Subject: Welding table for training booths

Hello,

We fit out welding schools and small repair shops. We need a stationary steel welding table for one person, with a grate for arc welding and flame cutting and a bed of firebrick for gas welding, brazing and preheating. Arc work and cutting fill most of the day. We expect to sell about 300 a year.

A booth leaves 700 x 700 mm for the table. Each of the two areas must measure at least 500 x 250 mm, 850 mm above the floor, give or take 20. Dross must drop through slots at least 20 mm wide, yet a 60 mm offcut must lie steady on the grate. Long work on the bricks must clear the steel by at least 5 mm, and the bricks must stand 1,200 °C.

The top carries 200 kg spread out, or one 100 kg workpiece lowered anywhere, with no lasting bend and at most 1.5 mm of give. With no work on it, the table must not tip under a 150 N push at the top edge. The floor is level concrete and may not be drilled. Boots and brooms need 140 mm under anything low, and the left and right sides must be open at floor level for the instructor. Anything at boot height will be stood on, so allow 100 kg there.

Complete, it may weigh 65 kg, and no loose piece more than 5 kg. Customers must be able to renew burnt parts in their own workshop from ordinary stock.

Power sources give up to 250 A. The return lead ends in a clamp or an M10 cable lug and must connect away from falling sparks. Flat work laid on the grate must be in circuit without a clamp of its own.

The maker is a general metal fabricator with cutting, forming, machining, welding and coating departments, and suppliers for castings, forgings, refractories, plastics and fasteners.

Regards

# The design

**What the table has to survive**

The hardest static case is 100 kg on one narrow part of the top, taken as 1,000 N. The 200 kg spread load is mild by comparison. A workpiece over one corner puts about 1,150 N into one leg, with the table's own share. The other cases are a 150 N push at the top edge, a person standing on whatever is low, and local heat from a torch.

**Two kinds of heat on one top**

Grate and bricks can lie side by side or one behind the other. Side by side, each area is narrow from left to right, so a 500 mm workpiece has to point away from the welder. One behind the other, both get the full width. The grate goes in front, because it is used most.

The bricks set the depth. A single row of common 230 mm bricks falls short of the 250 mm asked, and a second row adds joints. I use fireclay slab 50 mm thick, good to 1,515 °C, cut to 300 x 95 mm. A bay of 305 mm for the bricks, an equal bay for the grate and a 5 mm divider make a 615 mm opening. With a 5 mm wall outside, the top is 625 mm deep. Making it 625 mm wide as well gives four identical rim pieces.

**A rim that is edge and shelf at once**

A tube frame would need separate ledges welded inside it. Rolled angle 50 x 50 x 5 gives the upright edge and a 45 mm ledge in one piece. The ledge carries the brick tray from above, and its underside takes the 40 mm legs. A 3 mm tray and a 50 mm brick on this ledge bring the bricks to 855 mm and leave them 8 mm above the rim.

**Bars: welded or loose**

A grate that lifts out is easy to clean and free to grow. But ten bars weigh 9.7 kg, over the limit for a loose piece, and the current would have to cross dirty contacts. I weld each bar to both side rims.

Each bar is a 40 x 5 mm flat on edge, 615 mm long. With 1,000 N at midspan and the ends free to turn, the stress is 1,000 × 615 / 4 / 1,333 = 115 MPa and the sag 0.87 mm. A 30 mm flat would sag 2.1 mm, which fails.

At 28 mm pitch the slots are 23 mm wide, and 24 mm beside the front rim and the divider. Any piece longer than 52 mm touches two supports, so a 60 mm offcut lies steady while the bars are straight.

The price is heat. Heating 100 mm of a bar by 300 K makes it want to grow 0.36 mm, and between welded ends it bows, by up to 2/π × √(0.36 × 615) = 9 mm. Sideways, a slot has only 3 mm to spare, so spacers between the bars or a free end for each must be worked out before release. Strong heating over the whole length leaves a lasting bow. The cure is to cut the bar out and weld in a new length of stock flat.

**Keeping the bricks in, and getting them out**

One slab of this area would weigh 18 kg, so the bed is six bricks of 3 kg. Resting them only on ledges would let a heat-cracked brick fall through. A 3 mm steel tray therefore runs under the whole row. It lies on the side and rear ledges and is welded to the divider in front.

The tray's flat floor is 574 mm long for 570 mm of bricks. A lip at each end keeps the row together. The row sits to the left, which leaves about 34 mm at the right for fingers. The lip there rises only 17 mm above the floor, so 33 mm of the brick's side stays within reach.

**A way home for the current**

Work resting on the bars joins a welded path through rim and tray. Powder coat would break it at the top, so the top edges of bars, divider and rim are masked and then oiled. A tab bent down from the tray at the right takes the clamp or lug. It is masked below its bend, hangs under the bricks, where no dross falls, and reaches 50 mm below the rim. Beside its 11 mm hole, 39 x 3 mm of steel remains, so 250 A gives 2.1 A/mm². Work on the bricks is insulated and needs the clamp on itself.

**Legs, boots and tipping**

The legs are 40 x 40 x 3 tube. A 150 N push shared by four legs gives 150 / 4 × 797 = 30 N·m each, about 6 MPa. If one foot catches while the table is dragged, however, one leg takes it all into a 5 mm ledge, so I tie the legs together low down.

A ring of four rails would close the sides. An H, with rails at front and rear and one stretcher between their middles, leaves both sides open. The tube is 40 mm high, 30 mm wide and 2 mm thick, with its underside 163 mm above the floor. A person on the middle causes about 48 MPa in a rail and 55 MPa in the stretcher, at its vent hole.

Foot plates of 50 mm put the tipping edge 310 mm from the centre, inside the top's outline. The bricks shift the centre of mass about 34 mm to the rear, so a rearward push is the worst: 549 N × 276 / 847 = 179 N.

**Making 300 a year**

This volume pays for welding jigs but not for dies. Rim, bars, legs, rails, stretcher and feet are stock sections sawn to length. The divider and tray are laser-cut, because they have notches, reliefs and a hole, and the tray is then bent on a brake. All steel is S235. The bricks are bought cut to size, two from a 400 x 200 x 50 mm slab.

Closed tubes must breathe during welding and in the coating oven. The legs vent into the rails, the rails into the stretcher, and the stretcher through a 5 mm hole in its underside.

**Order of assembly**

1. Join the stretcher and rails into an H, then add legs and feet.
2. Set the bars and divider in a comb jig with their top edges level, and close the four rim angles round them.
3. Weld the rim's corners and dress them round. Grind the ledge mitres flush where legs and tray seat.
4. Weld the bars and divider, each with a 4 mm fillet down one flank and a tack on the other. Stitch the tray from below, 30 mm in each 100.
5. Weld the top to the stand. Blast, mask, powder coat and oil.
6. Lay the bricks in dry.

**Check against the brief**

- Floor space: met, 625 x 625 mm.
- Areas: met, grate 615 x 305 mm and bricks 570 x 300 mm.
- Height: met, 847 mm at the grate and 855 mm at the bricks.
- Slots of 20 mm: met with cold bars over the 500 x 250 mm asked, but open with hot ones, which can bow by more than the spare 3 mm. Nine of the eleven slots drop clear, and with their bars they take up 9 × 5 + 8 × 23 + 24 = 253 mm from front to rear, over 615 − 2 × 45 = 525 mm of width. Outside that area, the front ledge lies under the first slot and 16 mm of the second, and the side ledges catch dross under the last 45 mm of each slot. These places need raking out.
- 60 mm offcut: met with cold bars, but open with hot ones: a bar that bows 9 mm widens a slot to 32 mm, more than half the offcut's length, so the offcut can tip. The spacers or free ends must cure this too.
- Bricks above steel: met, 8 mm.
- 1,200 °C: met by the 1,515 °C grade.
- 100 kg in one place: met on the grate, at 115 MPa and about 1.0 mm with the side rims' share. If the end fillet holds the bar rigidly, it bends at up to 1,000 × 615 × 4 / 27 / 754 = 121 MPa, with the load a third of the way along. Let go suddenly rather than lowered, the load doubles the bar's stress to 231 MPa, just under yield, so a fall from any height can bend a bar. On the bricks, the divider sees 74 MPa at worst, but the tray between its stitches is to be proof-loaded.
- 200 kg spread: met on the grate, where each bar carries under 200 N. The brick side waits for the same proof load.
- Tipping: met with the bricks in, 179 N. With all the bricks out, about 127 N forward tips it, so the instructions must never have more than two out at once: the right-hand one, which makes room to slide the others along, and the one to be turned or renewed. One brick is 29 N, 157 mm inside the rear tipping edge, and without two the table still stands 179 − 2 × 29 × 157 / 847 = 168 N.
- Boot room and open sides: met, 163 mm.
- Standing on the low members: met, 55 MPa at worst.
- Mass: met, about 38 kg of steel and 18 kg of brick, or 56 kg in all. The heaviest loose piece is 3 kg.
- Renewal from stock: met for bars and bricks, and for the divider, which can be sawn from 50 x 5 mm flat. For rim and tray it isn't shown: a repair with stock angle and sheet has yet to be devised.
- Return current: met, 2.1 A/mm² at the tab, where it makes only about 250² × 0.00014 × 55 / 117 = 4 W of heat. Contact with flat work depends on keeping the bare edges clean.

The stretcher runs under the grate and collects some dross. I accept that to keep the sides open.

design.py (build123d, millimetres) builds the pieces and their assembly, and ends with product, the parts list, where each made piece names the folder of its shop programs. Its other words: bodies: what moves as one, the first standing still; joins: how the copies of a body hold; joints: a tree, each at 0 in the pose drawn; loose: taken away before the rest moves; order: each copy with the way it comes from, and how far; show: about six seconds of the product at work; carries: the load of its use; yearly: how many are made in a year; spec: the ratings, loads, sizes and flows of such a product.

FILE: design.py
"""Welding table: one weldment, with a grate in front and a bed of loose firebricks behind."""
from build123d import *


TOP = 625
HEIGHT = 855  # over the bricks

# Rim: rolled angle 50 x 50 x 5, EN 10056
ANGLE = 50
ANGLE_T = 5  # drawn without the rolled root and toe radii
CORNER_R = 5  # the outside corner weld, as dressed
ROOT_ROOM = 8  # what lies flat on a ledge keeps this far from the upright
OPENING = TOP - 2 * ANGLE_T
TOE_X = TOP / 2 - ANGLE

# Grate: rolled flats 40 x 5, EN 10058, and the divider, welded between the side rims and level with them
BARS = 10
BAR_PITCH = 28
BAR_T = 5
BAR_H = 40  # the deburred lower corners clear the angle's root
TOE_GAP = 3  # divider to the side ledge
NOTCH_X = TOE_X - TOE_GAP
NOTCH_H = ANGLE_T + ROOT_ROOM
BAY = (OPENING - BAR_T) / 2
BAY_Y = (BAY + BAR_T) / 2

# Brick bed: fireclay, good to 1515 C; the supplier saws two bricks from a stock slab of 400 x 200 x 50
BRICKS = 6
BRICK_W = 95
BRICK_L = 300  # sawn to +-0.5, so that it clears the rear angle's root
BRICK_H = 50
BRICK_EDGE = 0.5  # arrises rubbed after sawing
DRY_JOINT = 0.5
BED_PLAY = 4  # along the row
TRAY_T = 3
BEND_R = 3
LIP_H = 20
FLOOR_L = BRICKS * BRICK_W + BED_PLAY  # flat, between the lips' bends
TRAY_W = BAY - ROOT_ROOM
BED_X = (FLOOR_L - OPENING) / 2 + ROOT_ROOM  # to the left; the gap at the right lets fingers lift a brick
BED_Y = (BAR_T + BRICK_L) / 2 + DRY_JOINT
LEDGE_Z = HEIGHT - BRICK_H - TRAY_T
RIM_Z = LEDGE_Z - ANGLE_T
WORK_Z = RIM_Z + ANGLE

# Return tab: bent down from the tray at the open right side, where no slag falls
TAB_W = 50
TAB_H = 55  # under the tray
TAB_HOLE = 11  # for an M10 cable lug, ISO 273
TAB_EDGE = 17
TAB_R = 5
TAB_GAP = 5  # to the ledge
RELIEF_W = 4
TAB_X = TOE_X - TAB_GAP - BED_X  # outer face, from the middle of the tray
TAB_ROOT_X = TAB_X - TRAY_T - BEND_R
RELIEF_X = TAB_ROOT_X - RELIEF_W / 2  # centre of the round end

# Stand: tubes 40 x 40 x 3 and 40 x 30 x 2, EN 10219
LEG = 40
LEG_SPAN = 570
LEG_WALL = 3
LEG_R = 5
FOOT = 50
FOOT_T = 5
RAIL_W = 30
RAIL_H = 40
RAIL_WALL = 2
RAIL_R = 4
RAIL_Z = 183
VENT_D = 5  # legs breathe through the rails, and these through the stretcher
LEG_L = RIM_Z - FOOT_T
LEG_VENT_Z = RAIL_Z - FOOT_T
RAIL_L = LEG_SPAN - LEG
STRETCHER_L = LEG_SPAN - RAIL_W

FROM_BASE = (Align.CENTER, Align.MIN)
FROM_LEFT = (Align.MIN, Align.CENTER)


def tube_section(width, height, wall, radius):
    with BuildSketch() as section:
        RectangleRounded(width, height, radius)
        RectangleRounded(width - 2 * wall, height - 2 * wall, radius - wall, mode=Mode.SUBTRACT)
    return section.sketch


def make_rim_angle():
    """Along x with the heel on the axis: ledge toward +y, upright toward +z."""
    with BuildPart() as rim:
        with BuildSketch(Plane.YZ):
            Rectangle(ANGLE, ANGLE_T, align=Align.MIN)
            Rectangle(ANGLE_T, ANGLE, align=Align.MIN)
        extrude(amount=TOP / 2, both=True)
        # Mitred ends, each with half of a rounded corner
        with BuildSketch():
            RectangleRounded(TOP, TOP, CORNER_R, align=FROM_BASE)
            Polygon((-TOP / 2, 0), (TOP / 2, 0), (0, TOP / 2), align=None, mode=Mode.INTERSECT)
        extrude(amount=ANGLE, mode=Mode.INTERSECT)
    return rim.part


def make_divider():
    """The wall between grate and bricks, which carries the tray's front edge; drawn lying flat."""
    with BuildPart() as divider:
        with BuildSketch():
            Rectangle(OPENING, ANGLE, align=FROM_BASE)
            # Notches clear the side ledges and their roots, and let grit out of the brick bed
            with GridLocations(2 * NOTCH_X + ANGLE, 0, 2, 1):
                Rectangle(ANGLE, NOTCH_H, align=FROM_BASE, mode=Mode.SUBTRACT)
        extrude(amount=BAR_T / 2, both=True)
    return divider.part


def make_brick_tray():
    outer_r = BEND_R + TRAY_T
    with BuildPart() as tray:
        # The floor of the brick bed; a lip at each end keeps the row shut and on the flat
        with BuildSketch(Plane.XZ) as channel:
            Rectangle(FLOOR_L + 2 * outer_r, LIP_H, align=FROM_BASE)
            with Locations((0, TRAY_T)):
                Rectangle(FLOOR_L + 2 * BEND_R, LIP_H, align=FROM_BASE, mode=Mode.SUBTRACT)
            fillet(channel.vertices().group_by(Axis.Y)[1], BEND_R)
            fillet(channel.vertices().group_by(Axis.Y)[0], outer_r)
        extrude(amount=TRAY_W / 2, both=True)
        # The return tab is cut free between two reliefs and bent down
        with BuildSketch():
            with Locations((TAB_ROOT_X, 0)):
                Rectangle(TAB_H, TAB_W, align=FROM_LEFT)
            with Locations((RELIEF_X - RELIEF_W / 2, 0)), GridLocations(0, TAB_W + RELIEF_W, 1, 2):
                SlotOverall(TAB_H, RELIEF_W, align=FROM_LEFT)
        extrude(amount=LIP_H, mode=Mode.SUBTRACT)
        with BuildSketch(Plane.XZ) as tab:
            with Locations((TAB_ROOT_X, -TAB_H)):
                Rectangle(outer_r, TAB_H + TRAY_T, align=Align.MIN)
                Rectangle(BEND_R, TAB_H, align=Align.MIN, mode=Mode.SUBTRACT)
            with Locations((RELIEF_X, 0)):
                Rectangle(RELIEF_W, TRAY_T, align=Align.MIN)
            fillet(tab.vertices().group_by(Axis.X)[-2].sort_by(Axis.Y)[-1], BEND_R)
            fillet(tab.vertices().group_by(Axis.X)[-1].sort_by(Axis.Y)[-1], outer_r)
        extrude(amount=TAB_W / 2, both=True)
        fillet(tray.edges().filter_by(Axis.X).group_by(Axis.Z)[0], TAB_R)
        with BuildSketch(Plane.YZ.offset(TAB_X)), Locations((0, TAB_EDGE - TAB_H)):
            Circle(TAB_HOLE / 2)
        extrude(amount=-TRAY_T, mode=Mode.SUBTRACT)
    return tray.part


def make_firebrick():
    with BuildPart() as brick:
        with BuildSketch():
            Rectangle(BRICK_W, BRICK_L)
        extrude(amount=BRICK_H)
        chamfer(brick.edges(), BRICK_EDGE)
    return brick.part


def make_grate_bar():
    with BuildPart() as bar:
        with BuildSketch(Plane.YZ):
            Rectangle(BAR_T, BAR_H, align=FROM_BASE)
        extrude(amount=OPENING / 2, both=True)
    return bar.part


def make_leg():
    with BuildPart() as leg:
        with BuildSketch():
            add(tube_section(LEG, LEG, LEG_WALL, LEG_R))
        extrude(amount=LEG_L)
        # Vent into the cross rail
        with BuildSketch(Plane.YZ), Locations((0, LEG_VENT_Z)):
            Circle(VENT_D / 2)
        extrude(amount=LEG, mode=Mode.SUBTRACT)
    return leg.part


def make_foot_plate():
    with BuildPart() as foot:
        with BuildSketch():
            Rectangle(FOOT, FOOT)
        extrude(amount=FOOT_T)
    return foot.part


def make_cross_rail():
    with BuildPart() as rail:
        with BuildSketch(Plane.YZ):
            add(tube_section(RAIL_W, RAIL_H, RAIL_WALL, RAIL_R))
        extrude(amount=RAIL_L / 2, both=True)
        # Vent into the stretcher
        with BuildSketch(Plane.ZX):
            Circle(VENT_D / 2)
        extrude(amount=RAIL_W, mode=Mode.SUBTRACT)
    return rail.part


def make_stretcher():
    with BuildPart() as stretcher:
        with BuildSketch(Plane.YZ):
            add(tube_section(RAIL_W, RAIL_H, RAIL_WALL, RAIL_R))
        extrude(amount=STRETCHER_L / 2, both=True)
        # Vent in the underside
        with BuildSketch():
            Circle(VENT_D / 2)
        extrude(amount=-RAIL_H, mode=Mode.SUBTRACT)
    return stretcher.part


if __name__ == "__main__":
    rim, leg, foot, rail = make_rim_angle(), make_leg(), make_foot_plate(), make_cross_rail()
    bar, brick = make_grate_bar(), make_firebrick()
    sides = (-LEG_SPAN / 2, LEG_SPAN / 2)
    corners = [Pos(x, y) * Rot(Z=0 if x < 0 else 180) for y in sides for x in sides]
    bar_places = GridLocations(0, BAR_PITCH, 1, BARS)
    brick_places = GridLocations(BRICK_W + DRY_JOINT, 0, BRICKS, 1)

    assembly = Compound(children=[
        *[Rot(Z=a) * Pos(0, -TOP / 2, RIM_Z) * rim for a in (0, 90, 180, 270)],  # Rim angle
        Pos(Z=RIM_Z) * Rot(X=90) * make_divider(),  # Divider-1
        Pos(BED_X, (BAR_T + TRAY_W) / 2, LEDGE_Z) * make_brick_tray(),  # Brick tray-1
        *[corner * Pos(Z=FOOT_T) * leg for corner in corners],  # Leg
        *[corner * foot for corner in corners],  # Foot plate
        *[Rot(Z=a) * Pos(0, -LEG_SPAN / 2, RAIL_Z) * rail for a in (0, 180)],  # Cross rail
        Pos(Z=RAIL_Z) * Rot(Z=90) * make_stretcher(),  # Stretcher-1
        *[Pos(0, -BAY_Y, WORK_Z - BAR_H) * place * bar for place in bar_places],  # Grate bar
        *[Pos(BED_X, BED_Y, LEDGE_Z + TRAY_T) * place * brick for place in brick_places],  # Firebrick
    ])


def copies(name, count):
    return [f"{name}-{i + 1}" for i in range(count)]


def put(names, way, travel=80):
    return {"put": names, "from": way, "travel": travel}


STEEL = "mild steel S235"
UP, DOWN, LEFT, RIGHT, FRONT, REAR = [0, 0, 1], [0, 0, -1], [-1, 0, 0], [1, 0, 0], [0, -1, 0], [0, 1, 0]
LIFT = 120
# Blasted and powder coated. The top edges of bars, divider and rim and the return tab are masked, so that the
# welding current runs from the work through bare steel and welds to the tab; all is drawn in one colour
FINISH = "#434b4d paint"
steel_pieces = ["Rim angle", "Divider", "Brick tray", "Leg", "Foot plate", "Cross rail", "Stretcher", "Grate bar"]
bars, bricks = copies("Grate bar", BARS), copies("Firebrick", BRICKS)
loose = {f"brick {i + 1}": [name] for i, name in enumerate(bricks)}

# The rim angles count front, right, rear, left; the legs front pair first, left before right.
# The rim's corners are welded outside and dressed round; its ledges' mitres are ground flush for legs and tray.
# All are MAG welds; the beads are not drawn
welds = {
    "Rim angle-1": ["Rim angle-2", "Leg-1", "Leg-2"],
    "Rim angle-2": ["Rim angle-3", "Leg-2", "Leg-4"],
    "Rim angle-3": ["Rim angle-4", "Leg-3", "Leg-4"],
    "Rim angle-4": ["Rim angle-1", "Leg-1", "Leg-3"],
    "Brick tray-1": ["Divider-1", "Rim angle-2", "Rim angle-3", "Rim angle-4"],  # from below, 30 in each 100
    "Cross rail-1": ["Leg-1", "Leg-2", "Stretcher-1"],
    "Cross rail-2": ["Leg-3", "Leg-4", "Stretcher-1"],
    **{f"Foot plate-{i}": [f"Leg-{i}"] for i in (1, 2, 3, 4)},
    # At each end a 4 mm fillet down one flank, and a tack on the other
    **{name: ["Rim angle-2", "Rim angle-4"] for name in ["Divider-1", *bars]},
}

product = {
    "name": "Welding table with grate and firebrick",
    "yearly": 300,
    "pieces": {
        **{name: {"folder": name.lower().replace(" ", "_"), "material": STEEL, "finish": FINISH}
           for name in steel_pieces},
        "Firebrick": {"bought": f"fireclay slab {BRICK_H} thick, cut to {BRICK_L} x {BRICK_W}",
                      "material": "firebrick", "grams": 3000, "finish": "#f5e2ad ceramic"},
    },
    "bodies": {"frame": copies("Leg", 4), **loose},
    "joins": [[name, other, "weld"] for name, others in welds.items() for other in others],
    # The bricks lie in the tray by their weight, and lift out to be turned or renewed
    "joints": [{"name": f"lift {body}", "type": "slide", "on": "frame", "moves": body, "loose": True,
                "at": [BED_X, BED_Y, LEDGE_Z], "axis": UP, "range": [0, LIFT]} for body in loose],
    "order": [
        {"put": ["Stretcher-1"]},
        put(["Cross rail-1"], FRONT),
        put(["Cross rail-2"], REAR),
        put(["Leg-1", "Leg-3"], LEFT),
        put(["Leg-2", "Leg-4"], RIGHT),
        put(copies("Foot plate", 4), DOWN),
        {"group": "top", "steps": [
            {"put": ["Divider-1", *bars]},  # in a comb jig, which holds all top edges level with the rim's
            put(["Rim angle-2"], RIGHT),
            put(["Rim angle-4"], LEFT),
            put(["Rim angle-3"], REAR),
            put(["Rim angle-1"], FRONT),
            put(["Brick tray-1"], UP)]},
        put(["@top"], UP),
        *[put([name], UP) for name in bricks],  # after the frame has been coated
    ],
    "show": [{"move": {f"lift brick {n}": to}, "seconds": 1.5}
             for n, to in ((BRICKS, LIFT), (BRICKS - 1, LIFT), (BRICKS - 1, 0), (BRICKS, 0))],
    # Rated 200 kg spread over the top, or 100 kg as one item
    "carries": [{"on": bars, "newtons": 1000}, {"on": bricks, "newtons": 1000}],
    "spec": {
        "size": [TOP, TOP, HEIGHT],
        "grams": 56000,
        "mates": [["Brick tray-1", "M10 cable lug"]],  # the return tab, which also takes a clamp
        "loads": [{"on": "Grate bar-5", "newtons": 1000, "way": DOWN, "at": [0, -BAY_Y - BAR_PITCH / 2, WORK_Z]},
                  {"on": "Rim angle-1", "newtons": 150, "way": REAR, "at": [0, -TOP / 2, WORK_Z]}],
    },
}
